Hello,

We run picking cells inside other companies' metalworking plants. We are paid per part, and every repair is on our own bill. For these cells we need a six-axis robot arm, complete with its floor stand and a gripping tool. It lifts small steel sleeves out of one open bin and sets them down in another. We expect to take 400 a year.

The arm must reach 1.45 m, measured from its upright axis to the centre of its wrist. It must carry 10 kg at the tool flange, tool included. The sleeves weigh up to 1 kg. The bins are 800 x 600 mm and 200 mm deep, and only the tool should go below the rim. Bins may stand on any side of the arm. We need eight sleeves a minute, each set down within 2 mm of the taught point.

Some things are fixed. Our other tools need a flange to ISO 9409-1-40-4-M6. The arm's foot must stand 300 mm above the floor, on a stand that takes no more than 1.1 x 1.1 m and is held by M16 floor anchors. Our hoist lifts 500 kg, and arm and stand go up in one piece. Our cabinet holds six 400 V servo drives, the stop circuit and a 24 V supply. Its cables and 6 bar air arrive at the rear of the foot. Each arm may draw 600 W on average.

The plants have oil mist and metal dust, so we ask for IP54. When the power fails, the arm must stay where it is, and somebody must still be able to free a trapped person. It must survive being driven past the end of its slewing range.

We change motors and cables on site, within a shift, with hand tools and that hoist. We are looking for a middle-priced machine. We will accept some extra cost where it saves a repair, but not for show.

Regards

## Design

## What a full stretch and a long tool demand

The worst static case is the arm held out level. I estimate 30 kg for the upper arm and 9 kg for the lower arm. The shoulder then holds 9.81 x (10 x 1.5 + 30 x 0.85 + 9 x 0.35) = about 430 N m, and the elbow about 120 N m. An emergency stop may put some 4,000 N m into the foot, an estimate still to be tested.

A 200 mm bin needs a long, slim tool, which loads the wrist. Axis 5 is rated at 22 N m, so 10 kg may sit 22 / 98 = 0.22 m from the wrist centre, or 160 mm beyond the flange. A 1 kg sleeve at the tip of a 450 mm tool is well inside that: with 2 kg of tool and conduit, all taken at the tip, it makes 3 x 9.81 x 0.515 = 15 N m.

## Sharing out 1.45 m

The shoulder stands 150 mm out from the upright axis, the lower arm is 700 mm long and the upper arm 600 mm. Swapping the two arm lengths gives the same reach, but puts the payload 100 mm further from the elbow and lengthens the wrist's drive shafts.

The lower arm stands on one side of shoulder and elbow. A parallel link would let the elbow motor sit at the shoulder, but its rods would limit how far the upper arm folds back. Here axis 3 runs from -245 to +65 degrees.

The motors of axes 5 and 6 sit in the elbow. At the wrist, some 0.54 m further out, their 2.7 kg would add 2.7 x 9.81 x 0.54 = 14 N m at shoulder and elbow, and bulk near the bin. Two belts and two concentric shafts carry their motion forward.

## Gears the owner can repair

Bought precision reducers are compact, but a worn one is replaced whole. Axes 1 to 4 instead have two spur stages round a hollow axle, whose wheels, intermediate shaft and bearings can be changed without replacing the whole gearbox.

Play in the last pair counts most, so its teeth taper by 1 degree a flank. A spring pushes the intermediate shaft until both flanks bear. At the main axes' peak of 1,100 N m the tooth force is 1,100 / 0.129 = 8.5 kN and its thrust 8.5 kN x tan 1° = 149 N, so a 170 N spring keeps the mesh closed.

Axes 1 and 2 share the same gears and axle at a ratio of 129.8. A 4.5 N m motor gives 584 N m before losses, rated at 520 against the 430 needed, and turns at 3,900 rpm for 180 degrees a second. Axis 3 has 2 N m x 106.4 = 213 N m, rated at 200 against 120. Axis 4 has 0.64 x 60.7 = 39 N m, rated at 36. The wrist's ratio of 45 gives 29 N m, rated at 22 for axis 5; axis 6 is rated at 10, enough for 10 kg standing 100 mm off its axis.

Taper roller bearings carry axes 1 to 3 and ball bearings axis 4. Each link is clamped to its axle over a diamond-coated shim. At the shoulder, eleven M10 screws at 25 kN hold 11 x 25 x 0.4 x 0.045 = 4.95 kN m, over four times the peak torque.

## A wrist with shafts instead of cables

Each drive shaft ends in a 3:1 bevel pair, followed by a pinion, an idler and a 70-tooth wheel on the tilt axis. One wheel tilts the body; the other turns the flange through mitre gears. Each idler's pin can be shifted before it is clamped, which sets both its meshes.

Motor 6 therefore runs with the sum of axes 5 and 6, and follows axis 4 as well. With axis 4 at rest and the motor at 4,000 rpm, that sum is limited to 4,000 x 6 / 45 = 533 degrees a second, so both cannot run at full speed in the adding direction. The controller has to respect this.

## Half a turn each way, and a stop beyond it

A fixed stop has width, so it would take away part of a full turn. A swinging dog on the base lets axis 1 cover 180 degrees either way and stops it just beyond. With about 70 kg m² turning at 3.14 rad/s, a crash brings 70 x 3.14² / 2 = 345 J. Two polyurethane sleeves in series take it, squeezed by 10 mm each, with an estimated 45 kN. A motor that keeps pushing at its peak adds at least 1,100 x 0.02 / 0.143 = 154 J, and more as the sleeves give further, so squeeze and force must be worked out again for 500 J or more before release. Axes 2 and 3 have single sleeved pins.

## Cables through the joints, a hose outside

Cables hung outside would wind round the arm. The harness passes through the hollow axles of axes 1 to 3, with free loops of 830, 590 and 582 mm and a clip on each side of these joints. The drive shafts fill the middle of axis 4, so the tool's air hose goes outside in a conduit. The valve's own supply also bypasses the shoulder in a thin conduit.

Every motor has a brake that closes without power. The weakest margin is at the shoulder and elbow, with 7 x 129.8 = 909 N m against 430 and 2.4 x 106.4 = 255 against 120. A selector and a guarded button at the rear release one brake at a time, through the cabinet's relays and its 24 V.

## Materials and processes for 400 a year

Base and frame are sand-cast iron, since their mass sits low. The castings beyond the shoulder are A356, which keeps the moved mass and the power draw down. Die-casting tools for parts this large would be spread over too few arms. Casting asks for draft, cored openings and machining from few sides; each gear case is bored from its joint face.

Gears are hobbed 16MnCr5, case-hardened and then honed. Axles, pins and tool flange are 42CrMo4. The covers of frame and elbow and the valve box are moulded ABS: the moulds weigh on their price at this volume, but screw wells and lips come out finished. Flat plates and foam gaskets are laser-cut.

The stand is S235 tube under a 20 mm plate, welded. The tool is a 35 mm square aluminium tube with a bought magnet gripper of 118 N, which needs no room for jaws among loose sleeves. Motors, bearings, seals, belts and bevel gears are bought.

## Building and servicing

The gearboxes of axes 1 and 2 go into the frame first, then base and lower arm are screwed on. The upper arm is built on the bench with its wrist and joined at the elbow. Motors 1 and 2, harness and covers follow, then stand and tool.

A gear motor comes out with its pinion after its screws are removed and the oil is drained where needed; motor 4 needs motor 3 out first. Motors 2 and 3 take their brakes along, and the arm would drop. So the gear cases of both axes have a plug over the ring of holes in the intermediate wheel, at the elbow under the cover. With the oil drained, a fully threaded M10x1 screw takes the plug's place and reaches into one of the holes, which come round every 6 to 7 degrees of the arm. Two such screws are to come with the arm, 35 mm long for axis 2 and 25 mm for axis 3; the parts list doesn't name them yet. They are turned in by hand, and the axis is locked only when the head sits down; between two holes it stands some 10 mm proud. The hoist holds the arm until the screw is in and the motor is out, then lets it down on the screw by 1.5 degrees at most. Without the hoist, the arm would drop that far as the motor and its brake come away. At twice the estimated 430 N m, the wheel presses on the screw with 860 x 13 / 129 / 0.047 = 1.8 kN. Even at its tip, 14 mm out of the casting, that bends the 8.8 mm core with 390 MPa, against 940 for class 10.9. At the elbow, twice 120 N m gives 0.8 kN. The pinion is chilled into the motor's shaft, so a spare gear motor must be stocked with its pinion fitted. The measurement board draws out through a rear window. A harness change also needs the base's bottom cover off. Over a closed stand top it would open only with the arm unbolted and lifted, and nobody may reach under a hanging arm. The stand's top therefore has an opening that the cover passes, and the arm stays bolted to the anchored stand. It is low work: the hands go in between the rails, the lower of which lie on the feet to leave 150 mm. The cover sits on a bead of sealant against the mist below.

The opening leaves the stand's plate strong enough. At 4,000 N m, a rear bolt pulls with up to 4,000 / 0.41 = 9.8 kN, 125 mm from the nearest rail. That bends some 250 mm of the 20 mm plate with 73 MPa, against 225 at this thickness.

## Check against the brief

- **Reach:** met, 150 + 700 + 600 = 1,450 mm.
- **Payload:** met by static torque for 10 kg on the flange's axis, up to 160 mm beyond the flange; less further out.
- **Bins:** the tool has 252 mm between its tip and the conduit holder, against 200. Whether the conduit's loop stays above the rim in every pose is to be tested.
- **Any side:** met, 180 degrees either way. At the very ends the cable trunk bends tighter than is usual, as does the outer conduit at the ends of axes 4 to 6. That stays open: the loops must be lengthened or their clips moved, unless the makers of cable and conduit confirm these bends.
- **Eight a minute:** to be tested. A 60 degree swing takes about 0.6 s of the 7.5 s available.
- **Within 2 mm:** to be tested. Axis 5 has about 4.3 minutes of play, which is 0.65 mm at the tip; axes 1 to 3 add some 0.1 mm each. Flexing comes on top.
- **Sleeves of 1 kg:** grip on curved surfaces to be tested.
- **Flange, stand height, anchors, supply from the rear:** met, with four M6 on a 40 mm circle round a 25 mm recess, the foot at 300 mm, four 18.5 mm holes for M16 anchors, and the power, signal and air inlets on the base's rear.
- **Floor space:** met, 920 x 920 mm over the feet, against 1.1 x 1.1 m.
- **Hoist:** met by estimate, 375 kg against 500; castings could run some 30 kg heavier.
- **600 W and IP54:** to be tested.
- **Power failure:** holding is met by the brakes. Freeing a person is missed when the cabinet is dead, because the release needs its 24 V. Before the design is released, it needs a battery that opens the selected brake with the mains off, and only while the button is pressed; this is to be tested. Where it stands, how it is charged and how it feeds the brake past the dead relays have to be worked out with the buyer, whose cabinet holds them. The model still lacks it. The arm must be held up before the brake of axis 2 or 3 is opened, or it drops.
- **Overrun of the slewing axis:** to be tested. On axis 2 a full-speed crash deforms the stop, which is then renewed; the buyer has yet to be asked whether that repair will do, or the stop needs a thicker sleeve.
- **Repair within a shift:** to be tested, with the harness as the slowest job, since in the base it is changed from below, through the stand.
- **Price:** not costed; quotes for castings, gears and motors must show whether it is middle-priced.

design.py (build123d, millimetres) builds the pieces and their assembly, and ends with product, the parts list, where each made piece names the folder of its shop programs. Its other words: bodies: what moves as one, the first standing still; joins: how the copies of a body hold; joints: a tree, each at 0 in the pose drawn; stops: copies that meet at the end of a range; couples: gears, screws, belts and cables; followers: pushed along until they touch; order: each copy with the way it comes from, and how far; show: about six seconds of the product at work; stands: false if it is held, hung or bolted down; mounted: what a wall, door or bench holds; yearly: how many are made in a year; spec: the ratings, loads, sizes and flows of such a product; drives: what moves each axis; tools: tool points with their payload; harnesses: wires and cables with their ends, holds and runs, cut to length; tolerances: datums, sizes and fits that matter, by piece. Part 1 of 5:

FILE: design.py
"""Six-axis bin picking arm, 1.45 m reach and 10 kg payload, on its pedestal, with a magnet gripper on a long stem."""
import math
from functools import cache
from types import SimpleNamespace as Sizes

from build123d import *


# ---------------------------------------------------------------- axes
# Each link is drawn with x forward, y to the left and z up, as it lies with all axes at zero.
SHOULDER_OUT, SHOULDER_UP = 150, 486.5
LOWER_ARM_LENGTH, UPPER_ARM_LENGTH, FLANGE_OUT = 700, 600, 65
POSE = (-10, 29.5, -5, 0, 65.5, 0)
RANGES = ((-180, 180), (-90, 150), (-245, 65), (-200, 200), (-115, 115), (-400, 400))
SPEEDS = (180, 180, 185, 385, 400, 460)
AXLE_1_FACE, AXLE_2_FACE, AXLE_3_FACE, AXLE_4_FACE = 150, -150, -120, 257

# ---------------------------------------------------------------- fits and fasteners
PRESS, PUSH_PLAY, EDGE, PILOT = 0.03, 0.02, 0.5, 4
EDGE_BREAK = 0.3  # round the milled faces of the castings and the mouths of large holes; it is cut and not drawn
SHRINK = 0.0024  # of the diameter, at the least; such wheels go on dry, at 160 C, over a bare shaft from liquid nitrogen
FIT_BANDS = 0.005, 0.006  # of each ground face of such a fit, toward more interference: up to 18 across, and over
FRICTION_SHIM = 0.2  # diamond-coated, for a friction of 0.4 or more
ZERO_MARK = (3, 2.5)  # a pair of pin holes across each joint, in line when the axis is at zero
SHIM, O_RING, MOTOR_SPIGOT = 0.5, (2, 1.5), 3  # O-ring: cord and room
GASKET, GASKET_GAP, SEAM_GASKET, SEAM_GAP, SEAM_PAD = 1.5, 1, 3, 2, 8  # closed-cell foam, squeezed by a third
PLAIN_WASHER = {4: (4.3, 9, 0.8), 5: (5.3, 10, 1), 6: (6.4, 12, 1.6), 10: (10.5, 20, 2), 16: (17, 30, 3)}  # ISO 7089
LARGE_WASHER, LOCK_WASHER = {5: (5.3, 15, 1), 6: (6.4, 18, 1.6)}, (5.1, 9.2, 1.2)  # ISO 7093, DIN 127
PILOT_PLAY, DOWEL_PLAY, FAR_DOWEL_PLAY, GUIDE_PLAY = 0.04, 0.03, 0.07, 0.25
MOTOR_PLAY = 0.4  # round the spigot: a motor is pushed into mesh until 0.03 of backlash is left at the tightest place, and then screwed down
BASE_BOLT, POWER_SCREW, WRIST_SCREW, TILT_SCREW, STEM_SCREW, HOLDER_SCREW = 16, 4, 4, 5, 5, 4
BOARD_SCREW, GLANDS, GLAND_PITCH, GLAND_THREAD = 3, (25, 20), 1.5, 15  # split glands, whose holes pass the motors' plugs
PITCH = {3: 0.5, 4: 0.7, 5: 0.8, 6: 1, 8: 1.25, 10: 1.5, 12: 1.75, 16: 2}
CLEARANCE = {3: 3.4, 4: 4.5, 5: 5.5, 6: 6.6, 8: 9, 10: 11, 16: 18.5}
COUNTERBORE = {4: 8, 5: 10, 6: 11, 8: 15, 10: 18, 16: 40}
CAP_HEAD = {3: (5.5, 2.5), 4: (7, 3), 5: (8.5, 4), 6: (10, 5), 8: (13, 6), 10: (16, 8), 16: (24, 14)}  # ISO 4762: head, key

# ---------------------------------------------------------------- servo motors, each with brake and resolver
# They are bought with their shaft ends and sockets made to order.
MAIN_MOTOR = Sizes(square=100, flange=10, body=132, length=175, tail=92, pilot=80, circle=115, screw=8, hole=9,
                   shaft=(24, 29), nose=0, socket=10, pin=(4, 22), rotor=(50, 62))
ELBOW_MOTOR = Sizes(square=70, flange=7, body=92, length=118, tail=60, pilot=50, circle=80, screw=5, hole=5.5,
                    shaft=(14, 27), nose=0, socket=8, pin=(3, 16), rotor=(37, 46))
ROLL_MOTOR = Sizes(square=60, flange=7, body=82, length=108, tail=54, pilot=50, circle=70, screw=4, hole=4.5,
                   shaft=(14, 21), nose=0, socket=8, pin=(3, 16), rotor=(28, 32))
WRIST_MOTOR = Sizes(**{**vars(ROLL_MOTOR), "shaft": (10, 42), "socket": 0})
# Motor 1 stands on a raised pad. Its front bearing lies in a nose that reaches down into the pad, as near to the mesh as that of motor 2
SLEW_MOTOR, MOTOR_NOSE = Sizes(**{**vars(MAIN_MOTOR), "shaft": (24, 59), "nose": 30}), 56
PINION_SHANK, PINION_PRESS = 16, 0.01  # chilled, the shank slips in without force; the fit carries the torque, and the cross pin secures it
MOTOR_BOX, MOTOR_BOX_FACE, MOTOR_SOCKETS = 30, 2, (34, 66)
MOTOR_PLUG = Sizes(at=(20, -20), d=16, depth=3)  # sunk in the end cap
SMALL_BOX, SMALL_SOCKETS = (30, 12, 26), (7, 19)

# ---------------------------------------------------------------- two-stage spur gearboxes of axes 1 to 4
# Levels run along the axle, from the face of the link that is screwed to it. Bearings and seals: bore, outside, width.
# The teeth of the last pair taper along their width. A spring pushes the intermediate shaft toward the lid until both flanks bear;
# its float takes up 0.07 mm either way of tooth thickness, run-out and wear. The spring is stronger than the flanks' thrust at peak torque
# (149, 102 and 29 N); in a crash, the flanged bush inside it lands on the pocket's floor and ends the float.
LAY_TEETH, SHIFT, BACKLASH = 13, 0.5, 0.04  # a plain gear's backlash in mm
# All made gears are hobbed thick by the honing stock. Once they are hardened and ground, a gear shop hones their flanks from the ground seats,
# to this ISO 1328 grade and run-out, and crowns them. The crown is not drawn
HONING = Sizes(stock=0.03, grade=5, run_out=0.015, crown=0.004)
TAPER, OIL_FILM, FLOAT, END_GAP = 1, 0.002, 2, 2  # degrees a flank; a tapered gear's backlash; the shaft's travel each way; the wheel's room beyond that
LAY_TIP_CUT, PINION_TIP_CUT = 0.3, 0.1  # in modules: no tip is narrower than 0.4 module
WASHER, LEAD_IN = 2, 25  # the last in degrees, for the lips of the seals


def gearing(**sizes):
    """The levels and centre distances that follow from a gearbox's teeth and bearings."""
    g = Sizes(**sizes)
    g.outer_at = g.outer_seal[2] + 6
    g.shoulder_at = g.outer_at + g.outer[2]
    g.split = g.shoulder_at + 3
    g.web_at = g.split + 1 + g.flange[1]
    g.rim_top = g.web_at + g.web + g.wheel_screws[0]
    g.lay_wheel_at = g.rim_top + 3
    g.floor = g.lay_wheel_at + g.lay_width + FLOAT + END_GAP
    g.inner_seal_at = g.floor + g.inner[2] + 1
    g.top = g.inner_seal_at + g.inner_seal[2] + 3
    g.needle_ends = (g.split - g.needle[2] - 1, g.floor + g.needle[2] + 1)
    g.lay_ends = (g.needle_ends[0] - 1, g.needle_ends[1] + 1)
    g.pocket_ends = (g.lay_ends[0] - FLOAT, g.lay_ends[1] + g.bush[2] + FLOAT)
    g.spring_room = g.bush[2] - g.bush[4] + FLOAT
    g.lay_out = g.module * (g.teeth + LAY_TEETH) / 2
    g.lay_teeth_at, g.wheel_seat = g.rim_top - g.width - 1, g.needle[0] + 2
    g.wheel_pilot = g.inner[0] + 2 * g.collar
    g.wheel_fit = round(g.wheel_seat * (1 + SHRINK), 2)
    g.pinion_at = g.rim_top + 1.5 + g.pinion
    g.motor_out = g.fine * (g.lay_teeth + g.motor_teeth) / 2
    g.wheel_holes = round(0.6 * g.fine * g.lay_teeth)
    return g


# ends: the axle's two end diameters; spring: bore, free length, newtons as fitted; link_screws: one place of the circle takes the dowel
# bush: bore, outside and length, with its flange's diameter and thickness (ISO 2795)
MAIN = gearing(name="Main", module=2, teeth=129, width=28, fine=1, lay_teeth=157, lay_width=13, motor_teeth=12, pinion=18.5, bush=(10, 15, 16, 20, 2.5),
               bore=66, ends=(109, 80), flange=(158, 12), web=10, collar=5, outer=(120, 165, 29), inner=(90, 125, 23),
               outer_seal=(115, 150, 12), inner_seal=(85, 110, 12), needle=(20, 26, 16), top_needle=(20, 26, 18), spring=(15.5, 28, 170),
               wheel_screws=(8, 20, 8, 140), link_screws=(10, 35, 12, 90), link_dowel=(8, 20), grip=16, lid_screw=(8, 25), lid_grip=11, rim=22,
               dowel=(8, 20), motor=MAIN_MOTOR, motor_screw=25)
ELBOW = gearing(name="Elbow", module=1.5, teeth=109, width=25, fine=0.7, lay_teeth=165, lay_width=9, motor_teeth=13, pinion=14.5, bush=(6, 10, 16, 14, 2),
                bore=40, ends=(64, 44.5), flange=(98, 11), web=10, collar=3, outer=(70, 100, 20), inner=(50, 72, 15),
                outer_seal=(68, 90, 10), inner_seal=(48, 62, 8), needle=(15, 21, 12), top_needle=(15, 21, 12), spring=(10.5, 29, 115),
                wheel_screws=(6, 20, 8, 85), link_screws=(6, 25, 12, 53), link_dowel=(6, 12), grip=12, lid_screw=(5, 20), lid_grip=10, rim=16,
                dowel=(5, 12), motor=ELBOW_MOTOR, motor_screw=16)
ROLL = gearing(name="Roll", module=1.25, teeth=87, width=14, fine=0.7, lay_teeth=118, lay_width=7, motor_teeth=13, pinion=14.5, bush=(4, 8, 12, 12, 2),
               bore=22, ends=(54, 29), flange=(85, 8), web=5, collar=2.5, outer=(60, 85, 13), inner=(35, 55, 10),
               outer_seal=(58, 80, 8), inner_seal=(32, 47, 7), needle=(12, 16, 10), top_needle=(12, 16, 10), spring=(8.5, 24, 33),
               wheel_screws=(5, 12, 6, 74), link_screws=(6, 20, 8, 37), link_dowel=(6, 12), grip=10, lid_screw=(5, 20), lid_grip=10, rim=15,
               dowel=(5, 12), motor=ROLL_MOTOR, motor_screw=16)
NEEDLES = {20: (2, 26, 1), 15: (2, 20, 1), 12: (1.5, 22, 0.5)}  # by the bore: needle, count, wall of the cup

# ISO 286: limits in microns, by the largest diameter of each step
FITS = {"h5": {10: (-6, 0), 18: (-8, 0), 30: (-9, 0), 50: (-11, 0)}, "k5": {10: (1, 7), 18: (1, 9), 30: (2, 11), 50: (2, 13), 80: (2, 15)},
        "m5": {50: (9, 20), 80: (11, 24), 120: (13, 28)}, "H6": {18: (0, 11), 30: (0, 13), 50: (0, 16), 80: (0, 19), 120: (0, 22)},
        "M6": {30: (-17, -4), 50: (-20, -4)}, "N6": {30: (-24, -11), 50: (-28, -12), 80: (-33, -14)}, "R6": {18: (-31, -20), 30: (-37, -24)},
        "P6": {30: (-31, -18)}, "P7": {80: (-51, -21), 120: (-59, -24), 180: (-68, -28)}}
# Shaft and housing. Drawn needle cups want N6 in iron and R6 in aluminium; their needles run on the shaft itself.
# A ball bearing is tight on one ring, by which it is pressed on first. Its other ring slides into place, so that no force passes the balls.
SHAFT, HOUSING = 0, 1
TIGHT_ON_SHAFT, TIGHT_IN_STEEL, TIGHT_IN_ALLOY = ("k5", "H6"), ("h5", "M6"), ("h5", "N6")
# Where only its fit holds an outer ring along the axis, it is tight over the whole band, and tighter in a gear, whose load runs round it.
PRESSED_IN_AXLE, PRESSED_IN_GEAR = ("h5", "N6"), ("h5", "P6")
BEARING_FITS = {**dict.fromkeys((MAIN.outer, MAIN.inner, ELBOW.outer, ELBOW.inner), ("m5", "P7")), ROLL.outer: TIGHT_ON_SHAFT, ROLL.inner: TIGHT_IN_ALLOY,
                **dict.fromkeys((MAIN.needle, MAIN.top_needle), ("h5", "N6")), **dict.fromkeys((ELBOW.needle, ROLL.needle), ("h5", "R6"))}


def seat_limits(size, side):
    """The least and the largest diameter of a bearing's seat on its shaft or in its housing."""
    steps = FITS[BEARING_FITS[size][side]]
    return next([size[side] + limit / 1000 for limit in band] for most, band in steps.items() if size[side] <= most)


def fitted(size, side):
    """The diameter that the seat is cut to: the middle of its band."""
    return round(sum(seat_limits(size, side)) / 2, 2)


def polar(radius, angle, centre=(0, 0)):
    return centre[0] + radius * math.cos(math.radians(angle)), centre[1] + radius * math.sin(math.radians(angle))


def gear_case(g, plane, lay_angle, motor_angle, motor_turn, motor=None):
    """Where a gearbox lies in its casting, and where its intermediate shaft and motor stand round the axle."""
    lay = polar(g.lay_out, lay_angle)
    return Sizes(g=g, plane=plane, lay_angle=lay_angle, motor_angle=motor_angle, motor_turn=motor_turn,
                 lay=lay, motor=polar(g.motor_out, motor_angle, lay), motor_at=g.pinion_at + (motor or g.motor).shaft[1])


# An outline is a list of circles (x, y, radius), anticlockwise; a negative radius is a hollow corner.
CASE_1 = gear_case(MAIN, Plane.XY.offset(AXLE_1_FACE), 157, 226, 0, SLEW_MOTOR)
CASE_1.outline, CASE_1.screws = [(0, 0, 172), (-150, 62, 118), (-205, -40, 58)], 12
CASE_2 = gear_case(MAIN, Plane((SHOULDER_OUT, AXLE_2_FACE, SHOULDER_UP), (1, 0, 0), (0, 1, 0)), 71, 52, 180)
CASE_2.outline, CASE_2.screws = [(0, 0, 166), (*CASE_2.motor, 60), (*CASE_2.lay, 104)], 12
CASE_3 = gear_case(ELBOW, Plane((0, AXLE_3_FACE, 0), (1, 0, 0), (0, 1, 0)), 38, 175, 81)
CASE_3.outline, CASE_3.screws = [(0, 0, 103), (*CASE_3.lay, 77)], 10
CASE_4 = gear_case(ROLL, Plane((AXLE_4_FACE, 0, 0), (0, 1, 0), (-1, 0, 0)), 0, 90, 90)
CASE_4.outline, CASE_4.screws = [(0, 0, 74), (*CASE_4.lay, 59), (*CASE_4.motor, 43)], 8
CASE_1.mark, CASE_2.mark, CASE_3.mark, CASE_4.mark = 270, 30, 270, 160  # where the zero marks stand

# ---------------------------------------------------------------- pedestal
PEDESTAL_HEIGHT, PEDESTAL_SIDE, PEDESTAL_PLATE, PEDESTAL_BACK = 300, 800, 20, 70
TUBE, TUBE_WALL, LEG_PITCH = 60, 3, 720
FOOT, FOOT_PLATE, FOOT_IN, ANCHOR_IN, LOW_RAIL = 140, 10, 30, 72, 40

# ---------------------------------------------------------------- base
BASE_HEIGHT, BASE_REAR, BASE_HALF, BASE_TOP = 118, -371, 242, 13
BASE_OUTLINE = [(35, 0, BASE_HALF), (-341, 140, 30), (-341, -140, 30)]
BASE_ROOM = [(0, 0, 176), (-325, 118, 28), (-325, -118, 28)]
BASE_POCKETS = [[(192, 134, 18), (118, 188, 14), (228, 70, 16)], [(74, 202, 16), (20, 210, 13)], [(-150, 210, 15), (-215, 205, 15), (-152, 202, 15)]]
LUG_SIDE = [(40, 0), (40, 108), (-205, 108), (-345, 30), (-366, 26), (-366, 0)]
LUG_INSIDE, LUG_OUTSIDE, COLLAR = 150, BASE_HALF - 3, 112
SIDE_HOLE = Sizes(at=(-20, 84), screw=(16, 24))  # for a lifting eye on each side
BASE_BOLTS, BOLT_SEAT = [(245, 0), (-260, 205), (-260, -205)], 37
NOTCH, NOTCH_FLOOR, GUIDE_PINS, GUIDE_PIN = (72, 64), 28, [(-85, 215), (-85, -215)], (16, 40)
BOTTOM_PLATE, BOTTOM_RECESS, BOTTOM_LAP, BOTTOM_SCREWS = 2, 8, 14, 10
# Two windows: the power plate stays on the right one, and the connector plate draws out of the left one with board and battery.
WINDOW, WINDOW_UP, WINDOW_OUT = (110, 62), 58, 70
PANEL, PANEL_SCREWS = (138, 92, 4), [(u, v) for u in (-60, 60) for v in (-38, 38)]
POWER_SOCKET, POWER_CUTOUT, POWER_SCREWS = 9, (66, 36), [(-41.5, -16), (-41.5, 16), (41.5, -16), (41.5, 16)]  # Han 10 B
SIGNAL_SOCKET, AIR_SOCKET, BRAKE_SELECTOR, BRAKE_BUTTON = (-39, 13, 20), (-11, 13, 14), (15, 13, 16), (42, 13, 16)
EARTH_STUD, EARTH_NUT, EARTH_LUG = (-46, -8), (5, 8, 4.7), Sizes(sheet=0.8, barrel=4.5, ends=(8, 16))
PANEL_BEHIND, MAIN_CABLE, RESOLVER_CABLE, FINE_CABLE = 18, 8, 5, 2.6
BOARD, BOARD_AT, BOARD_POST, BOARD_HOLES = (130, 84, 1.6), (-217, WINDOW_OUT), 8, [(u, v) for u in (-60, 60) for v in (-37, 37)]
BATTERY, BATTERY_AT, BATTERY_EARS = (56, 36, 19), (-318, WINDOW_OUT), [(-34, 0), (34, 0)]  # two A cells in a case
CARRIER = Sizes(top=34, sheet=3, width=88, end=-150, flange=54, screws=[(WINDOW_OUT + y, 47) for y in (-30, 30)])

# ---------------------------------------------------------------- turning frame
TURNTABLE_TOP, DRUM_FACE, DRUM_ROUND = 266, -28, 28
DECK, DECK_STEP = [(-88, -25, 16), (-88, 55, 16), (-150, 62, 42), (-192, 0, 44)], 15
TOWER_FACE, TOWER_BACK, TOWER_WALL = 80, -50, 14
TOWER = [(-72, 296, 26), (58, 296, 26), (134, 358, -50), (SHOULDER_OUT, SHOULDER_UP, 78), (-62, 372, 36)]
TOWER_WAIST = [(-72, 296, 28), (58, 296, 28), (134, 350, -48), (SHOULDER_OUT, SHOULDER_UP, 88), (-62, 372, 38)]
TOWER_ROOT = [(-72, 296, 31), (58, 296, 31), (124, 330, -35), (SHOULDER_OUT, SHOULDER_UP, 120), (-62, 372, 41)]
TOWER_ROOM = [(-72, 304, 12), (58, 304, 12), (134, 358, -64), (SHOULDER_OUT, SHOULDER_UP, 64), (-62, 372, 22)]
LIFTING_EYE = Sizes(at=(22, 612), radius=30, hole=30, right=-60, left=-34)
FRAME_COVER_HEIGHT, FRAME_COVER_SCREWS, COVER_WALL = 22, 6, 3
FLUTE_DRAFT, COVER_ROUND = 1.5, COVER_WALL / 2  # the last: in the hollow corners of the moulded covers
FRAME_COVER_PAD, SHOULDER_SCREWS = Sizes(at=(-8, 340), size=(64, 52), height=5), (100, -38)  # the last: angles round axis 2
FRAME_PLUGS = [(CASE_1, 0, 80), (CASE_1, 1, 100), (CASE_2, 0, 262), (CASE_2, 1, 20)]  # case, circle of its outline, angle
OIL_PLUG, SMALL_PLUG, FILLING_PLUGS = (20, 1.5, 12), (10, 1, 6), [(-160, 130), (35, 125)]
# Small plugs over the holes in the intermediate wheels of axes 2 and 3. A longer screw in a plug's place locks the axis while its motor is out
LOCK_2 = Sizes(at=polar(MAIN.wheel_holes / 2, -40, CASE_2.lay), face=DRUM_FACE - AXLE_2_FACE)
LOCK_3 = Sizes(at=polar(ELBOW.wheel_holes / 2, 90, CASE_3.lay), face=ELBOW.floor + 10)

# ---------------------------------------------------------------- end stops: a hardened pin in a boss, under a polyurethane sleeve
# pin: diameter and length; bare: how far from the boss the sleeve begins; sleeve: its seat, outside and length
# At full speed and load, axis 1 squeezes two sleeves in series by 10 each, with 45 kN, and axis 3 squeezes its sleeve by 6, with 21 kN.
STOP_1 = Sizes(piece="Axis 1 stop pin", at=(143, 0), face=16, boss=62, pin=(30, 54), depth=28, bare=0, sleeve=(30, 64, 26))
STOP_2 = Sizes(piece="Stop pin", at=polar(143, 120), face=2, boss=66, pin=(30, 92), depth=40, bare=0, sleeve=(30, 50, 50))
STOP_3 = Sizes(piece="Axis 3 stop pin", at=(205, 0), face=2, boss=(39, 71), pin=(25, 100), depth=48, bare=18, sleeve=(20, 40, 34))
# On the base a greased dog swings between two more of axis 1's pins and sleeves, so that it stops just past half a turn either way.
DOG = Sizes(at=(-275, 0), pad=138, length=132, tip=(157, 8), width=28, thickness=20, hole=16.1, swing=22.5, peg_out=110,
            screw=(16, 25, 12, 18), sunk=4, washer=(16.2, 28, 0.5))
DOG_PEGS = [polar((DOG.width + STOP_1.sleeve[1]) / 2, side * (DOG.swing + 90), polar(DOG.peg_out, side * DOG.swing, DOG.at)) for side in (1, -1)]

# ---------------------------------------------------------------- lower arm
# Rows: height, half width, inner face, outer face, corner radius.
ARM_ROWS = [(0, 101, -153, -235, 30), (140, 91, -151, -231, 28), (280, 77, -144, -220, 26),
            (420, 66, -134, -206, 24), (560, 64, -126, -195, 24), (LOWER_ARM_LENGTH, 71, -123, -190, 24)]
ARM_WALL = 9
ARM_HUBS = [Sizes(g=MAIN, up=0, radius=105, face=AXLE_2_FACE, width=89, edge=28),
            Sizes(g=ELBOW, up=LOWER_ARM_LENGTH, radius=76, face=AXLE_3_FACE, width=74, edge=5)]
ARM_OPENING, ARM_COVER, ARM_COVER_CIRCLE = 114, (140, 3), 127
ARM_PADS = Sizes(at=(-187, -4), size=(40, 56), half=107)  # the vise grips here
CORE_HOLE = Sizes(up=365, face=-133, d=50, boss=70)

# ---------------------------------------------------------------- upper arm
ELBOW_RIM = [(0, -5, 113), (115, -68, 48), (225, -40, 42), (225, 35, 42), (105, 50, 60)]
ELBOW_CROWN = [(5, -18, 68), (120, -56, 26), (222, -30, 20), (222, 22, 20), (115, 24, 28)]
ELBOW_BACK = [(0, -2, 88), (108, -58, 30), (222, -24, 20), (222, 18, 20), (100, 36, 34)]
ELBOW_POCKET = [(170, -22, 14), (170, 45, 14), (116, 57, 14)]
ELBOW_SEAM, ELBOW_LEFT, BULKHEAD = -32, 124, 187
ELBOW_COVER_SCREWS = [polar(107, 105, (0, -5)), polar(107, 200, (0, -5)), (171, -93), (171, 86.5)]
VALVE_BOX = Sizes(at=(8, -20), size=(100, 80), height=46, draft=3, screws=[(-30, 47), (0, 47), (30, 47), (-30, -47), (-5, -47)], outlet=(24, 26))
ELBOW_FLUTE = Sizes(at=(75, 87), floor=72)  # in the shoulder of the cover
NOSE_COLLAR = 60
EQUIPMENT_HOLES, EQUIPMENT_SCREW = [(200, 40), (200, -9)], (8, 10)
BELT_PITCH, BELT_WIDTH, BELT_CENTRES, PULLEY_TEETH = 3, 15, 64.7, (20, 60)  # 3MGT, 85 teeth
PULLEY_FACE, PULLEY_HUB, BELT_PLANES, CLAMP_SCREW = 17, 10, (152.5, 133.5), (4, 12, 4)  # the screw with its grip
WRIST_MOTOR_ANGLES, MOTOR_PLATE_AT, MOTOR_PLATE, BELT_TAKE_UP = (88, 14), 115, 8, 3
PILLAR = Sizes(d=20, length=52, socket=3, boss=28, screw=(5, 70))  # they lead the wrist motors' heat into the casting
MOTOR_PLATE_POSTS = [(10, -41), (101, 12), (48, 58)]
MOTOR_PLATE_OUTLINE = [(-22, -10, 6), (*MOTOR_PLATE_POSTS[0], PILLAR.d / 2), (36, -20, -6), (88, -8, 6), (*MOTOR_PLATE_POSTS[1], PILLAR.d / 2), (88, 42, 6),
                       (27, 89, 5), (-23, 89, 5)]
FOREARM_ROOT, FOREARM_TIP, FOREARM_WALL, FOREARM_END = 104, 87, 6, 455
FOREARM_PAD = Sizes(start=285, length=90, width=26, top=64, angle=-50, holes=60)
WRIST_RING, WRIST_CIRCLE, WRIST_FLANGE, WRIST_SPIGOT = 105, 96, 8, 78
SHAFT_REAR_BEARING, SHAFT_FRONT_BEARING = (15, 24, 5), (15, 32, 9)
BEARING_FITS.update({SHAFT_REAR_BEARING: PRESSED_IN_AXLE, SHAFT_FRONT_BEARING: TIGHT_ON_SHAFT})
SHAFT_SEAL = (8, 12, 3)  # in the outer bevel pinion, it keeps the wrist's grease from between the two shafts
OUTER_SHAFT, INNER_SHAFT, SHAFT_BUSH = (18, 9, fitted(SHAFT_FRONT_BEARING, SHAFT)), 8, (8, 10, 10)  # outside, bore, seats
NOSE_BUSH = (8, 10, 6)  # in the outer bevel pinion's nose, it carries the inner shaft close behind that shaft's own pinion

# ---------------------------------------------------------------- wrist, measured from its centre
WRIST_REAR = FOREARM_END - UPPER_ARM_LENGTH
WRIST_RADIUS, WRIST_SIDE, WRIST_CROWN, WRIST_PAD, FORK_GAP = 44, 36, 55, 62, 26.5
WRIST_SCALLOP = Sizes(at=(-78, -48), size=(44, 36), floor=46)  # in the upper edge of the left cover
WRIST_MODULE, WRIST_SHIFT, WRIST_PINION, WRIST_WHEEL, GEAR_PLANE = 1, 0.3, 14, 70, (37, 49)
MESH_PLAY, BEVEL_PLAY = 0.02, 0.01  # the mean of a spur mesh once the idler is set at its tightest place; on each gear of a lapped and shimmed bevel pair
BEVEL = Sizes(module=1.5, teeth=(15, 45), face=10, shift=0.4, back=26, front=24.5, room=71)
MITRE = Sizes(module=2, teeth=18, face=9, nose=18, front=11, back=23, bore=12, hub=24, screw=(5, 12))
WEB, PINION_ROOM, PINION_BACK, GEAR_FLOOR = 6, 28, 44, GEAR_PLANE[1] + 1
PINION_PLANE, TURN_PLANE = (GEAR_PLANE[0] - 1, GEAR_PLANE[1]), (GEAR_PLANE[0] + 3, GEAR_PLANE[1])
STUD = Sizes(flange=22, face=GEAR_FLOOR + 3, seat=WRIST_PAD - 3, hole=7, screw=(6, 16), keeper=(6, 8), room=(22, 9))
TILT_BEARING, CROSS_BEARING, WEB_BEARING = (45, 58, 7), (10, 26, 8), (8, 16, 5)
DOUBLE_BEARING, TURN_BEARING, FLANGE_BEARING, FLANGE_SEAL = (12, 28, 12), (17, 35, 14), (20, 37, 9), (25, 37, 5)
BEARING_FITS.update({WEB_BEARING: TIGHT_ON_SHAFT, **dict.fromkeys((TILT_BEARING, CROSS_BEARING), TIGHT_IN_ALLOY),
                     DOUBLE_BEARING: PRESSED_IN_GEAR, **dict.fromkeys((TURN_BEARING, FLANGE_BEARING), TIGHT_IN_STEEL)})
WRIST_COVER_SCREWS, WRIST_DOWELS, WRIST_GRIP = [(-28, 35), (-28, -35), (-123, 27), (-123, -27)], [(-114, 35), (-53, -36)], 5
WRIST_PLUGS = [(-88, 20), (-70, -20)]
TILT_BALL, TILT_HALF, TILT_NOSE, TILT_ENDS, TILT_SHOULDER = 34, 25, 48, (-26, 54), 5
MITRE_ROOM, TILT_SHIM = 40, GEAR_PLANE[0] - WRIST_SIDE
TRUNNION_PRESS = 0.05  # it goes in on retaining compound
MITRE_SHIM, RETAINER = 1, Sizes(d=54, bore=27, flange=3, circle=44)
TILT_SPIGOT, TILT_SCREWS, TILT_SEAT, TRUNNION = (14, 4), 32, 38, (41, 20)
FLANGE = Sizes(d=50, plate=10, recess=(25, 6), circle=40, screw=6, pin=6)  # ISO 9409-1-40-4-M6


def wrist_side(way, idler_teeth, cross):
    """One half of the wrist. The idler stands off the line from wheel to pinion, and is pushed into both meshes before its screw is tightened."""
    closer = (2 * BACKLASH - MESH_PLAY) / (2 * math.tan(math.radians(20)))
    near, far = (WRIST_MODULE * (idler_teeth + teeth) / 2 - closer for teeth in (WRIST_WHEEL, WRIST_PINION))
    to_idler = math.degrees(math.acos((near ** 2 + cross ** 2 - far ** 2) / (2 * near * cross)))
    idler = polar(near, to_idler)
    return Sizes(way=way, plane=Plane((0, 0, 0), (1, 0, 0), (0, way, 0)), teeth=idler_teeth, idler=idler, cross=cross,
                 to_idler=to_idler, to_cross=math.degrees(math.atan2(-idler[1], cross - idler[0])))


LEFT, RIGHT = wrist_side(1, 50, -90), wrist_side(-1, 40, -76)

# ---------------------------------------------------------------- tool and dress pack, measured from the flange
ADAPTER = Sizes(d=56, height=40, collar=5, grip=12, spigot=40)
STEM = Sizes(side=35, collar=49, wall=4, corner=5, length=290, screw=12, turn=20)
GRIPPER = Sizes(d=36, length=72, nose=(22, 38), mount=10, port=22)
CONDUIT, FEED_CONDUIT, HOSE = 24, 18, 6
BOX_FITTING = Sizes(thread=20, hole=20.5, reach=8, d=29, length=22, socket=16)  # it seals on the wall and round the hose
STRAP_AT, STRAP_WIDTH, STRAP_OUT, STRAP_TURN = 430, 16, 72, 90
HOLDER_AT, HOLDER_OUT, HOLDER_WIDTH = (126, -10), 26, 40
TOOL_HOLDER_AT, TOOL_HOLDER_OUT = 160, 64  # it points outward, for the whole range of the wrist
FEED_GLAND, FEED_BOSS = 24, 42
FEED_FRAME = Plane(Pos(-84, -66, 345) * Rot(0, 0, -45) * Rot(90, 0, 0))
FEED_ARM = Plane(Pos(-98, -184, 145) * Rot(0, 0, -15) * Rot(0, -110, 0))
VALVE, VALVE_AT, VALVE_SCREWS = (46, 22, 25), (14, 0), [(-2, 0), (30, 0)]

# ---------------------------------------------------------------- what holds the harnesses
CLIP_BAND, CLIP_TAB, TRUNK, ARM_TRUNK, ELBOW_TRUNK, FEED = (12, 1.5), 8, 20, 12, 15, 8
CLIPS = {"base": [(TRUNK, Plane((-190, -60, 62), (0, -1, 0), (0, 0, -1))), (FEED, Plane((-215, -12, 84), (0, -1, 0), (0, 0, -1)))],
         "frame": [(TRUNK, Plane((20, -14, 308), (-1, 0, 0), (0, 1, 0))), (FEED, Plane((-36, -14, 308), (1, 0, 0), (0, 1, 0)))]}
ARM_CLIP, ARM_CLIP_GRIP = Plane((18, -217, 85), (-1, 0, 0), (0, 1, 0)), 11  # within a hand's reach of the lower opening
FORK_CLIP = Plane((9, -195, CORE_HOLE.up), (-1, 0, 0), (0, 1, 0))  # behind the core hole
# The bracket holds the whole bundle beside axis 3 at the far side of the motor room, so that 245 of it lie along the axis and share the twist.
BRACKET = Sizes(sheet=3, face=-4, under=9, top=33, outline=[(-80, 8), (-44, 8), (-12, 70), (-12, 86), (-32, 86)], screws=[(-53, 25), (-71, 25)], clip=(-20, 78))
LINER = Sizes(bore=36, flange=(46, 3), beyond=8)
LINK_BORE_PLAY, PLASTIC_PRESS, CABLE_BUSH = 0.5, 0.08, Sizes(bore=61, beyond=4, collar=(69, 3), recess=(70, 3.5))


# ================================================================ features that many pieces share
ON_PLANE = (Align.CENTER, Align.CENTER, Align.MIN)
SIDE = Plane.XZ  # x forward and z up; its levels run to the right
ACROSS = Plane.YZ  # y to the left and z up; its levels run forward


def level(plane, height, way=1):
    """The plane at that height; with way = -1 it looks back."""
    return Plane(plane.origin + plane.z_dir * height, plane.x_dir, plane.z_dir * way)


def spots(plane, height, points, way=1):
    """Places at points of a level, each with its z along the plane's normal or against it."""
    return [Plane(plane.from_local_coords((*p, height)), plane.x_dir, plane.z_dir * way).location for p in points]


def circle_of(count, diameter, start=0, centre=(0, 0)):
    return [polar(diameter / 2, start + 360 * k / count, centre) for k in range(count)]


def inset(circles, by):
    return [(x, y, r - by) for x, y, r in circles]


def outline(circles):
    """The face inside a band that is drawn tight round the circles."""
    pairs = list(zip(circles, circles[1:] + circles[:1]))
    normals = [math.degrees(math.atan2(b[1] - a[1], b[0] - a[0]) - math.acos((a[2] - b[2]) / math.dist(a[:2], b[:2]))) for a, b in pairs]
    edges = []
    for k, (a, b) in enumerate(pairs):
        start, end = normals[k - 1], normals[k]
        sweep = (end - start) % 360 if a[2] > 0 else -((start - end) % 360)
        edges.append(Edge.make_three_point_arc(*(polar(a[2], start + sweep * t, a) for t in (0, 0.5, 1))))
        edges.append(Edge.make_line(polar(a[2], end, a), polar(b[2], end, b)))
    return Face(Wire(edges))


def rectangle(width, height, radius, centre=(0, 0)):
    return [(centre[0] + u * (width / 2 - radius), centre[1] + v * (height / 2 - radius), radius) for u, v in ((1, -1), (1, 1), (-1, 1), (-1, -1))]


def along(circles, count, start=0.5):
    """Points evenly spaced round an outline."""
    rim = outline(circles).outer_wire()
    return [tuple(rim.position_at((k + start) / count))[:2] for k in range(count)]


def block(plane, circles, start, end, draft=0, edge=0):
    """An outline drawn from one level to another, with draft and a round edge at its end."""
    way = 1 if end > start else -1
    with BuildPart() as body:
        if draft:
            far = inset(circles, abs(end - start) * math.tan(math.radians(draft)))
            loft([plane.offset(start) * outline(circles), plane.offset(end) * outline(far)], ruled=True)
        else:
            extrude(plane.offset(start) * outline(circles), abs(end - start), dir=plane.z_dir * way)
        if edge:
            fillet(body.faces().sort_by(Axis(plane.origin, plane.z_dir * way))[-1].edges(), edge)
    return body.part


def dome(plane, rim, crown, start, end, fullness=3, slope=0.15):
    """A cushion that flows from the rim's outline into a flat crown."""
    sections = []
    for angle in (0, 3.5, 12, 25, 42, 58, 72, 82):
        rise = (math.sin(math.radians(angle)) / math.sin(math.radians(82))) ** (2 / fullness)
        turn = (1 - math.cos(math.radians(angle)) ** (2 / fullness)) / (1 - math.cos(math.radians(82)) ** (2 / fullness))
        share = (1 - slope) * turn + slope * rise
        circles = [tuple(p + (q - p) * share for p, q in zip(a, b)) for a, b in zip(rim, crown)]
        sections.append(plane.offset(start + (end - start) * rise) * outline(circles))
    with BuildPart() as body:
        loft(sections)
    return body.part


def boss(plane, points, d, start, end, draft=0, mode=Mode.ADD):
    """Round bosses, or with Mode.SUBTRACT bores, from one level to another."""
    with Locations(*spots(plane, start, points, 1 if end > start else -1)):
        if draft:
            Cone(d / 2 + abs(end - start) * math.tan(math.radians(draft)), d / 2, abs(end - start), align=ON_PLANE, mode=mode)
        else:
            Cylinder(d / 2, abs(end - start), align=ON_PLANE, mode=mode)


def bore(plane, points, d, start, end):
    boss(plane, points, d, start, end, mode=Mode.SUBTRACT)


def seat_bore(plane, points, d, mouth, end):
    """A bore that something is fitted into, with a lead-in at its mouth."""
    depth = abs(end - mouth)
    hole = revolved([(0, 0), (d / 2 + EDGE, 0), (d / 2, EDGE), (d / 2, depth), (0, depth)])
    with Locations(*spots(plane, mouth, points, 1 if end > mouth else -1)):
        add(hole, mode=Mode.SUBTRACT)


def blind(places, d, depth, core, extra, tip=140):
    """Blind holes that are tapped or reamed to a depth, and drilled a little deeper."""
    point = core / 2 / math.tan(math.radians(tip / 2))
    hole = revolved([(0, 1), (0, -depth - extra - point), (core / 2, -depth - extra), (core / 2, -depth), (d / 2, -depth), (d / 2, 1)])
    with Locations(*places):
        add(hole, mode=Mode.SUBTRACT)


def tapped(places, d, depth):
    blind(places, d, depth, d - PITCH[d], 2 * PITCH[d])


def reamed(places, d, depth, **drill):
    blind(places, d, depth, d - 0.2, 0.5, **drill)


def zero_mark(plane, angle, radius, height):
    reamed([plane.location * Rot(0, 0, angle) * Pos(radius, 0, height) * Rot(0, 90, 0)], *ZERO_MARK, tip=118)


def revolved(points):
    with BuildPart() as body:
        revolve(Face(Wire.make_polygon([(r, 0, z) for r, z in points])), Axis.Z)
    return body.part


def turned(start, outside, inside=(), edge=EDGE):
    """A turned blank along z. outside and inside are steps from start, (diameter, up to) or for a cone (first, last diameter, up to);
    outer corners are chamfered."""
    def chain(steps):
        ends = [end for step, low in zip(steps, [start] + [s[-1] for s in steps]) for end in ((step[0] / 2, low), (step[-2] / 2, step[-1]))]
        return [end for end, last in zip(ends, [None] + ends) if end != last]
    corners = chain(outside) + chain(inside or [(0, outside[-1][-1])])[::-1]
    points = []
    for before, here, after in zip(corners[-1:] + corners, corners, corners[1:] + corners[:1]):
        come, go = Vector(here) - Vector(before), Vector(after) - Vector(here)
        if here[0] and edge and come.cross(go).Z > 0.95 * come.length * go.length and min(come.length, go.length) > 1.5 * edge:
            points += [tuple(Vector(here) - come.normalized() * edge)[:2], tuple(Vector(here) + go.normalized() * edge)[:2]]
        else:
            points.append(here)
    return revolved(points)


def flank(module, teeth, shift, play):
    """Radius and half the tooth's angle at the root and at five points of a 20 degree involute."""
    pitch, pressure = module * teeth / 2, math.radians(20)
    base, root, tip = pitch * math.cos(pressure), pitch + module * (shift - 1.25), pitch + module * (shift + 1)
    half = (math.pi / 2 + 2 * shift * math.tan(pressure) - play) / teeth + math.tan(pressure) - pressure
    low = max(base, root)
    rolls = [(r, math.acos(min(base / r, 1))) for r in (root, *(low + share * (tip - low) for share in (0, 0.12, 0.3, 0.65, 1)))]
    return [(r, math.degrees(half - math.tan(roll) + roll)) for r, roll in rolls]


def tip_diameter(module, teeth, shift):
    return module * (teeth + 2 + 2 * shift)


def taper_play(g, height, way):
    """How much thinner than standard a tooth of the last pair is at that level; way is 1 for the wheel and -1 for the pinion."""
    return OIL_FILM + 2 * way * math.tan(math.radians(TAPER)) * (height - g.rim_top + g.width / 2)


def outline_of(*runs):
    """A wire of lines through two points and arcs through three."""
    return Wire([Edge.make_three_point_arc(*run) if len(run) == 3 else Edge.make_line(*run) for run in runs if math.dist(run[0], run[-1]) > 0.001])


def cut_teeth(module, teeth, shift, start, end):
    """Cuts the gaps of a spur gear into the blank; a tooth stands on +x."""
    root, *involute = flank(module, teeth, shift, BACKLASH / module)
    tooth = [(r, -a) for r, a in (root, *involute, (involute[-1][0] + module, involute[-1][1]))]
    tooth += [(r, -a) for r, a in tooth[::-1]] + [(root[0], 360 / teeth - root[1])]
    runs = []
    for k in range(teeth):
        p = [(*polar(r, a + 360 * k / teeth), start) for r, a in tooth]
        runs += [p[0:2], p[1:4], p[3:6], p[5:7], p[6:8], p[7:9], p[8:11], p[10:13], p[12:14], p[13:15]]
    around = Wire.make_circle(involute[-1][0] + 2 * module, Plane.XY.offset(start))
    extrude(Face(around, [outline_of(*runs)]), end - start, dir=(0, 0, 1), mode=Mode.SUBTRACT, clean=False)


def cut_tapered_teeth(g, teeth, way, start, end):
    """Cuts the gaps of a gear of the last pair into the blank."""
    def gap(height):
        side = flank(g.module, teeth, -way * SHIFT, taper_play(g, height, way) / g.module)
        side.append((side[-1][0] + g.module, side[-1][1]))
        p = [(*polar(r, a), height) for r, a in side + [(r, 360 / teeth - a) for r, a in side[::-1]]]
        return outline_of(p[0:2], p[1:4], p[3:6], p[5:7], p[6:8], p[7:9], p[8:11], p[10:13], p[12:14], (p[13], p[0]))
    with PolarLocations(0, teeth):
        add(Solid.make_loft([gap(start), gap(end)], ruled=True), mode=Mode.SUBTRACT, clean=False)


def bevel_gear(module, teeth, mate, face, shift, back):
    """A straight bevel gear with its apex at the origin; back is the section behind its root cone, from the rim round to the front."""
    cone = math.atan2(teeth, mate)
    far = module * teeth / 2 / math.sin(cone)
    virtual = teeth / math.cos(cone)
    half = [(y, x - module * virtual / 2) for x, y in (polar(r, a) for r, a in flank(module, virtual, shift, BEVEL_PLAY / module))]
    root, foot = half[0][1], (half[0][0], half[0][1] - 0.3)

    def point(across, height, share):
        return Vector(far * math.sin(cone) + height * math.cos(cone), across, far * math.cos(cone) - height * math.sin(cone)) * share

    def section(share):
        left, right = ([point(way * u, v, share) for u, v in (foot, *half[1:])] for way in (1, -1))
        p = left + right[::-1]
        return outline_of(p[0:2], p[1:4], p[3:6], p[5:7], p[6:9], p[8:11], p[10:12], (p[11], p[0]))

    near = 1 - face / far
    toe, heel = point(0, root, near - 0.004), point(0, root, 1.004)
    with BuildPart() as gear:
        add(revolved([(toe.X, toe.Z), (heel.X, heel.Z), *back(toe, heel)]))
        with PolarLocations(0, teeth):
            add(Solid.make_loft([section(near), section(1)], ruled=True))
    return gear.part


def hexagon(across, start, end, mode=Mode.ADD):
    side = Face(Wire.make_polygon([(*p, start) for p in circle_of(6, across / math.cos(math.pi / 6))]))
    add(Solid.extrude(side, (0, 0, end - start)), mode=mode)


AXIS = [(0, 0)]


def lid_rim(case, start):
    """Places round a lid's rim; on axis 2 they leave room for the end stop."""
    return along(inset(case.outline, case.g.rim / 2), case.screws, start - 0.42 * (case is CASE_2))


def lid_screws(case):
    return lid_rim(case, 0.5)


def lid_dowels(case):
    return [lid_rim(case, 0)[k] for k in (1, case.screws // 2)]


def jacking_holes(case):
    """Two of the lid's screws, turned into these threads, lift it off its dowels and sealant"""
    return [lid_rim(case, 0)[k] for k in (2, case.screws // 2 + 2)]


def motor_screws(case):
    return circle_of(4, case.g.motor.circle, 45 + case.motor_turn, case.motor)


def link_screws(g):
    return circle_of(*g.link_screws[2:])[1:]


def link_dowel(g):
    return circle_of(1, g.link_screws[3])


def gear_room(case):
    """The cored room of a gearbox."""
    return block(case.plane, inset(case.outline, case.g.rim - 1), case.g.split - 10, case.g.floor, draft=1, edge=3)


def case_bosses(case, stock):
    """What a gear case carries on its back: the bosses of axle, intermediate shaft and spring, and the motor's pad."""
    g = case.g
    boss(case.plane, AXIS, g.inner[1] + 10, g.floor + 1, g.top, draft=6)
    boss(case.plane, [case.lay], g.needle[1] + 12, g.floor + 1, g.needle_ends[1] + 5, draft=6)
    add(barrel(Plane(case.plane.location * Pos(*case.lay)), g.needle[0] / 2 + 4.5, g.needle_ends[1], g.pocket_ends[1] + 5, 1, 4))
    pad = Plane(case.plane.location * Pos(*case.motor) * Rot(0, 0, case.motor_turn))
    add(block(pad, rectangle(g.motor.square + 4, g.motor.square + 4, 10), g.floor - 6, case.motor_at + stock))


def case_seats(case):
    """What is machined in a gear case."""
    g, plane = case.g, case.plane
    seat_bore(plane, AXIS, fitted(g.inner, HOUSING), g.floor, g.floor + g.inner[2])
    seat_bore(plane, AXIS, g.inner_seal[1], g.floor + g.inner[2], g.inner_seal_at + g.inner_seal[2])
    bore(plane, AXIS, g.inner[0] + 4, g.floor, g.top + 3)
    seat_bore(plane, [case.lay], fitted(g.top_needle, HOUSING), g.floor, g.needle_ends[1])
    bore(plane, [case.lay], g.needle[0] + 0.5, g.needle_ends[1], g.pocket_ends[1])
    bore(plane, [case.motor], g.motor.pilot - 6 if g is ROLL else g.motor.shaft[0] + 4, g.floor - 1, case.motor_at)
    seat_bore(plane, [case.motor], g.motor.pilot + MOTOR_PLAY, case.motor_at, case.motor_at - MOTOR_SPIGOT - O_RING[1])
    tapped(spots(plane, case.motor_at, motor_screws(case)), g.motor.screw, g.motor_screw - g.motor.flange + 1.5)
    tapped(spots(plane, g.split, lid_screws(case), -1), g.lid_screw[0], g.lid_screw[1] - g.lid_grip + 2)
    reamed(spots(plane, g.split, lid_dowels(case), -1), g.dowel[0], g.dowel[1] * 0.6)


def link_seat(plane, g, reach):
    """Where a link is screwed to an axle: pilot, dowel hole, screw holes and their spot face."""
    floor, seat = -PILOT - FRICTION_SHIM, -PILOT - g.grip
    seat_bore(plane, AXIS, g.ends[0] + PILOT_PLAY, 0, floor)
    bore(plane, AXIS, g.bore + LINK_BORE_PLAY, 0, seat - reach)
    bore(plane, link_screws(g), CLEARANCE[g.link_screws[0]], 0, seat)
    bore(plane, link_dowel(g), g.link_dowel[0] + DOWEL_PLAY, 0, seat)
    bore(plane, AXIS, g.link_screws[3] + PLAIN_WASHER[g.link_screws[0]][1] + 1, seat, seat - reach)


# ================================================================ pedestal
def pedestal_top_blank():
    """Its opening lets the base's bottom plate out downward, with the arm in place."""
    with BuildPart() as plate:
        add(block(Plane.XY, rectangle(PEDESTAL_SIDE, PEDESTAL_SIDE, 5, (-PEDESTAL_BACK, 0)), -PEDESTAL_PLATE, 0))
        add(block(Plane.XY, inset(BASE_ROOM, -BOTTOM_LAP), -PEDESTAL_PLATE - 1, 1), mode=Mode.SUBTRACT)
    return plate.part


def make_pedestal_top():
    with BuildPart() as plate:
        add(pedestal_top_blank())
        chamfer(plate.edges().filter_by(Plane.XY), EDGE)
        bore(Plane.XY, BASE_BOLTS, BASE_BOLT, 0, -PEDESTAL_PLATE)
        bore(Plane.XY, GUIDE_PINS, GUIDE_PIN[0], 0, -PEDESTAL_PLATE)
    return plate.part


def square_tube(side, wall, length, radius):
    with BuildPart() as tube:
        with BuildSketch():
            RectangleRounded(side, side, radius)
            RectangleRounded(side - 2 * wall, side - 2 * wall, radius - wall, mode=Mode.SUBTRACT)
        extrude(amount=length)
    return tube.part


def vented_tube(length):
    with BuildPart() as tube:
        add(square_tube(TUBE, TUBE_WALL, length, 2 * TUBE_WALL))
        bore(Plane.YZ, [(0, length / 2)], 6, 0, TUBE)  # vent for welding
    return tube.part


def make_pedestal_leg():
    return vented_tube(PEDESTAL_HEIGHT - PEDESTAL_PLATE - FOOT_PLATE)


def make_pedestal_rail():
    with BuildPart() as rail:
        add(vented_tube(LEG_PITCH - TUBE))
        chamfer([edge for end in rail.faces().filter_by(Axis.Z) for edge in end.outer_wire().edges()], EDGE)
    return rail.part


def make_pedestal_foot():
    with BuildPart() as foot:
        add(block(Plane.XY, rectangle(FOOT, FOOT, 10, (-FOOT_IN, -FOOT_IN)), 0, FOOT_PLATE))
        bore(Plane.XY, [(-ANCHOR_IN, -ANCHOR_IN)], CLEARANCE[16], 0, FOOT_PLATE)
    return foot.part


# ================================================================ base
# A casting's function gives it as poured; stock is what its machined faces carry.
REAR_PLANE, PANEL_PLANE, POWER_PLANE = (Plane((BASE_REAR, y, WINDOW_UP), (0, -1, 0), (-1, 0, 0)) for y in (0, WINDOW_OUT, -WINDOW_OUT))
BOARD_PLANE = Plane((*BOARD_AT, CARRIER.top + BOARD_POST), (1, 0, 0), (0, 0, 1))
BATTERY_PLANE = Plane((*BATTERY_AT, CARRIER.top), (0, 1, 0), (0, 0, 1))
CARRIER_REAR, CARRIER_SCREWS = BASE_REAR - GASKET_GAP, [(WINDOW_OUT - y, z - WINDOW_UP) for y, z in CARRIER.screws]

CARRIER_HOLES = [tuple(p.position)[:2] for p in spots(BOARD_PLANE, 0, BOARD_HOLES) + spots(BATTERY_PLANE, 0, BATTERY_EARS)]
BOTTOM_HOLES = along(inset(BASE_ROOM, -BOTTOM_LAP / 2), BOTTOM_SCREWS)


def base_lug():
    with BuildPart() as lug:
        with BuildSketch(SIDE.offset(LUG_INSIDE)) as side:
            Polygon(*LUG_SIDE, align=None)
            fillet(side.vertices().filter_by_position(Axis.Y, 28, 200).filter_by_position(Axis.X, -350, 0), 30)
        extrude(amount=LUG_OUTSIDE - LUG_INSIDE)
        fillet(lug.faces().sort_by(Axis.Y)[0].edges().filter_by_position(Axis.Z, 20, 200).filter_by_position(Axis.X, -360, 30), 10)
    return lug.part


def base_casting(stock=0):
    with BuildPart() as base:
        add(block(Plane.XY, BASE_OUTLINE, 0, BASE_HEIGHT, draft=1.5, edge=18))
        add(base_lug())
        add(base_lug().mirror(Plane.XZ))
        boss(Plane.XY, AXIS, 2 * COLLAR - 24, BASE_HEIGHT - 1, AXLE_1_FACE, draft=20)
        add(block(REAR_PLANE, rectangle(2 * WINDOW_OUT + PANEL[0] + 4, PANEL[1] + 4, 8), -14, stock))
        if stock:
            extrude(base.faces().sort_by(Axis.Z)[0], stock)
            extrude(base.faces().sort_by(Axis.Z)[-1], stock)
        add(block(Plane.XY, [(*DOG.at, 21), *((*at, 34) for at in DOG_PEGS[::-1])], BASE_HEIGHT - 1, DOG.pad + stock, draft=5))
        add(block(Plane.XY, BASE_ROOM, -10, BASE_HEIGHT - BASE_TOP, draft=1, edge=10), mode=Mode.SUBTRACT)
        for pocket in (block(Plane.XY, circles, -10, 92, draft=1, edge=10) for circles in BASE_POCKETS):
            add([pocket, pocket.mirror(Plane.XZ)], mode=Mode.SUBTRACT)
        add(block(Plane.XY, inset(BASE_ROOM, -BOTTOM_LAP), -10, BOTTOM_RECESS), mode=Mode.SUBTRACT)
        boss(Plane.XY, AXIS, 130, BASE_HEIGHT - BASE_TOP - 1, BASE_HEIGHT + 10, draft=30, mode=Mode.SUBTRACT)
        bore(Plane.XY, AXIS, MAIN.bore - 8, 0, AXLE_1_FACE + 10)
        for plane in (PANEL_PLANE, POWER_PLANE):
            add(block(plane, rectangle(*WINDOW, 10), 10, -30), mode=Mode.SUBTRACT)
        for x, y in GUIDE_PINS:
            add(block(Plane.XY, rectangle(*NOTCH, 10, (x, y + math.copysign(10, y))), NOTCH_FLOOR, AXLE_1_FACE), mode=Mode.SUBTRACT)
        add(block(Plane.XY, rectangle(80, 56, 26, (BASE_BOLTS[0][0] + 14, 0)), BOLT_SEAT + 3, AXLE_1_FACE), mode=Mode.SUBTRACT)
        for bundle, plane in CLIPS["base"]:
            clip_boss(plane, BASE_HEIGHT - BASE_TOP + 1 - plane.origin.Z)
        boss(Plane.XY, [DOG.at], 2 * DOG.screw[2], BASE_HEIGHT - BASE_TOP + 1, BASE_HEIGHT - BASE_TOP - 3, draft=20)
    return base.part


def make_base():
    with BuildPart() as base:
        add(base_casting())
        link_seat(CASE_1.plane, MAIN, 6)
        bore(Plane.XY, BASE_BOLTS, CLEARANCE[16], 0, BOLT_SEAT)
        bore(Plane.XY, BASE_BOLTS, COUNTERBORE[16], BOLT_SEAT, BASE_HEIGHT)
        bore(Plane.XY, GUIDE_PINS, GUIDE_PIN[0] + GUIDE_PLAY, 0, NOTCH_FLOOR)
        tapped(spots(Plane.XY, BOTTOM_RECESS, BOTTOM_HOLES, -1), 5, 12)
        tapped(spots(PANEL_PLANE, 0, PANEL_SCREWS) + spots(POWER_PLANE, 0, PANEL_SCREWS), 5, 10.5)
        tapped([place for way in (1, -1) for place in spots(SIDE, way * LUG_OUTSIDE, [SIDE_HOLE.at], way)], *SIDE_HOLE.screw)
        clip_holes("base")
        bore(Plane.XY, [DOG.at], DOG.screw[0], DOG.pad, DOG.pad - DOG.sunk)
        tapped(spots(Plane.XY, DOG.pad - DOG.sunk, [DOG.at]), DOG.screw[2], DOG.screw[3] + 3)
        seat_bore(Plane.XY, DOG_PEGS, STOP_1.pin[0], DOG.pad, DOG.pad - STOP_1.depth)
        zero_mark(CASE_1.plane, CASE_1.mark, COLLAR - 10, -6)
    return base.part


def make_stop_dog():
    with BuildPart() as dog:
        shoulder = (DOG.length, 0, DOG.width / 2)
        add(block(Plane.XY, [(0, 0, DOG.width / 2), shoulder, (DOG.tip[0], 0, DOG.tip[1]), shoulder], 0, DOG.thickness))
        bore(Plane.XY, AXIS, DOG.hole, 0, DOG.thickness)
    return dog.part


def make_bottom_plate():
    with BuildPart() as plate:
        add(block(Plane.XY, inset(BASE_ROOM, 1.5 - BOTTOM_LAP), 0, BOTTOM_PLATE))
        bore(Plane.XY, BOTTOM_HOLES, 6, 0, BOTTOM_PLATE)
    return plate.part


def make_power_plate():
    with BuildPart() as plate:
        with BuildSketch():
            RectangleRounded(*PANEL[:2], 6)
            with Locations(*PANEL_SCREWS, EARTH_STUD):
                Circle(CLEARANCE[5] / 2, mode=Mode.SUBTRACT)
            with Locations((POWER_SOCKET, 0)):
                RectangleRounded(*POWER_CUTOUT, 3, mode=Mode.SUBTRACT)
                with Locations(*POWER_SCREWS):
                    Circle(POWER_SCREW / 2, mode=Mode.SUBTRACT)
        extrude(amount=PANEL[2])
    return plate.part


def make_connector_plate():
    with BuildPart() as plate:
        with BuildSketch():
            RectangleRounded(*PANEL[:2], 6)
            with Locations(*PANEL_SCREWS):
                Circle(CLEARANCE[5] / 2, mode=Mode.SUBTRACT)
            with Locations(*CARRIER_SCREWS):
                Circle(CLEARANCE[4] / 2, mode=Mode.SUBTRACT)
            for u, v, d in (SIGNAL_SOCKET, AIR_SOCKET, BRAKE_SELECTOR, BRAKE_BUTTON):
                with Locations((u, v)):
                    Circle(d / 2 + 0.15, mode=Mode.SUBTRACT)
        extrude(amount=PANEL[2])
    return plate.part


def foam_gasket(outside, opening, holes):
    with BuildPart() as foam:
        for circles in outside:
            add(block(Plane.XY, circles, 0, GASKET))
        add(block(Plane.XY, opening, 0, GASKET), mode=Mode.SUBTRACT)
        bore(Plane.XY, holes, PLAIN_WASHER[5][1], 0, GASKET)
    return foam.part


def make_connector_gasket():
    return foam_gasket([rectangle(*PANEL[:2], 6)], rectangle(*WINDOW, 10), PANEL_SCREWS)


def make_board_carrier():
    """Board and battery lie on it, and are drawn out of the base with the connector plate."""
    t, low, middle = CARRIER.sheet, CARRIER.top - CARRIER.sheet, BOARD_AT[1]
    with BuildPart() as carrier:
        with BuildSketch(SIDE.offset(-middle)) as side:
            Polygon((CARRIER_REAR, low), (CARRIER.end, low), (CARRIER.end, CARRIER.top), (CARRIER_REAR + t, CARRIER.top),
                    (CARRIER_REAR + t, CARRIER.flange), (CARRIER_REAR, CARRIER.flange), align=None)
            for corner, radius in (((CARRIER_REAR + t, CARRIER.top), t), ((CARRIER_REAR, low), 2 * t)):
                fillet(side.vertices().sort_by_distance(corner)[0], radius)
        extrude(amount=CARRIER.width / 2, both=True)
        bore(ACROSS, CARRIER.screws, CLEARANCE[4], CARRIER_REAR, CARRIER_REAR + t)
        bore(Plane.XY, CARRIER_HOLES, BOARD_SCREW, low, CARRIER.top)
    return carrier.part


def make_measurement_board():
    with BuildPart() as board:
        Box(*BOARD, align=ON_PLANE)
        bore(Plane.XY, BOARD_HOLES, 3.2, 0, BOARD[2])
    return board.part


# ================================================================ turning frame
FRAME_COVER_HOLES = along(inset(TOWER, TOWER_WALL / 2), FRAME_COVER_SCREWS, 0.2) + [polar(TOWER[3][2] - TOWER_WALL / 2, angle, TOWER[3]) for angle in SHOULDER_SCREWS]


def plug_place(case, circle, angle):
    """An oil plug in the wall of a gear case, z outward."""
    x, y, r = case.outline[circle]
    return case.plane.location * Pos(*polar(r, angle, (x, y)), case.g.split + 32) * Rot(0, 0, angle) * Rot(0, 90, 0)


def motor_place(case):
    return case.plane.location * Pos(*case.motor, case.motor_at) * Rot(0, 0, case.motor_turn)


def gland_places():
    """The glands in the tower's walls, in line with the sockets of motors 1 and 2; z points outward."""
    out = []
    for case, x, way in ((CASE_1, -103, -1), (CASE_2, 92, 1)):
        for height in MOTOR_SOCKETS:
            socket = (motor_place(case) * Pos(0, (MAIN_MOTOR.square + MOTOR_BOX) / 2, height)).position
            out.append(Plane((x, socket.Y, socket.Z), (0, 1, 0), (way, 0, 0)).location)
    return out
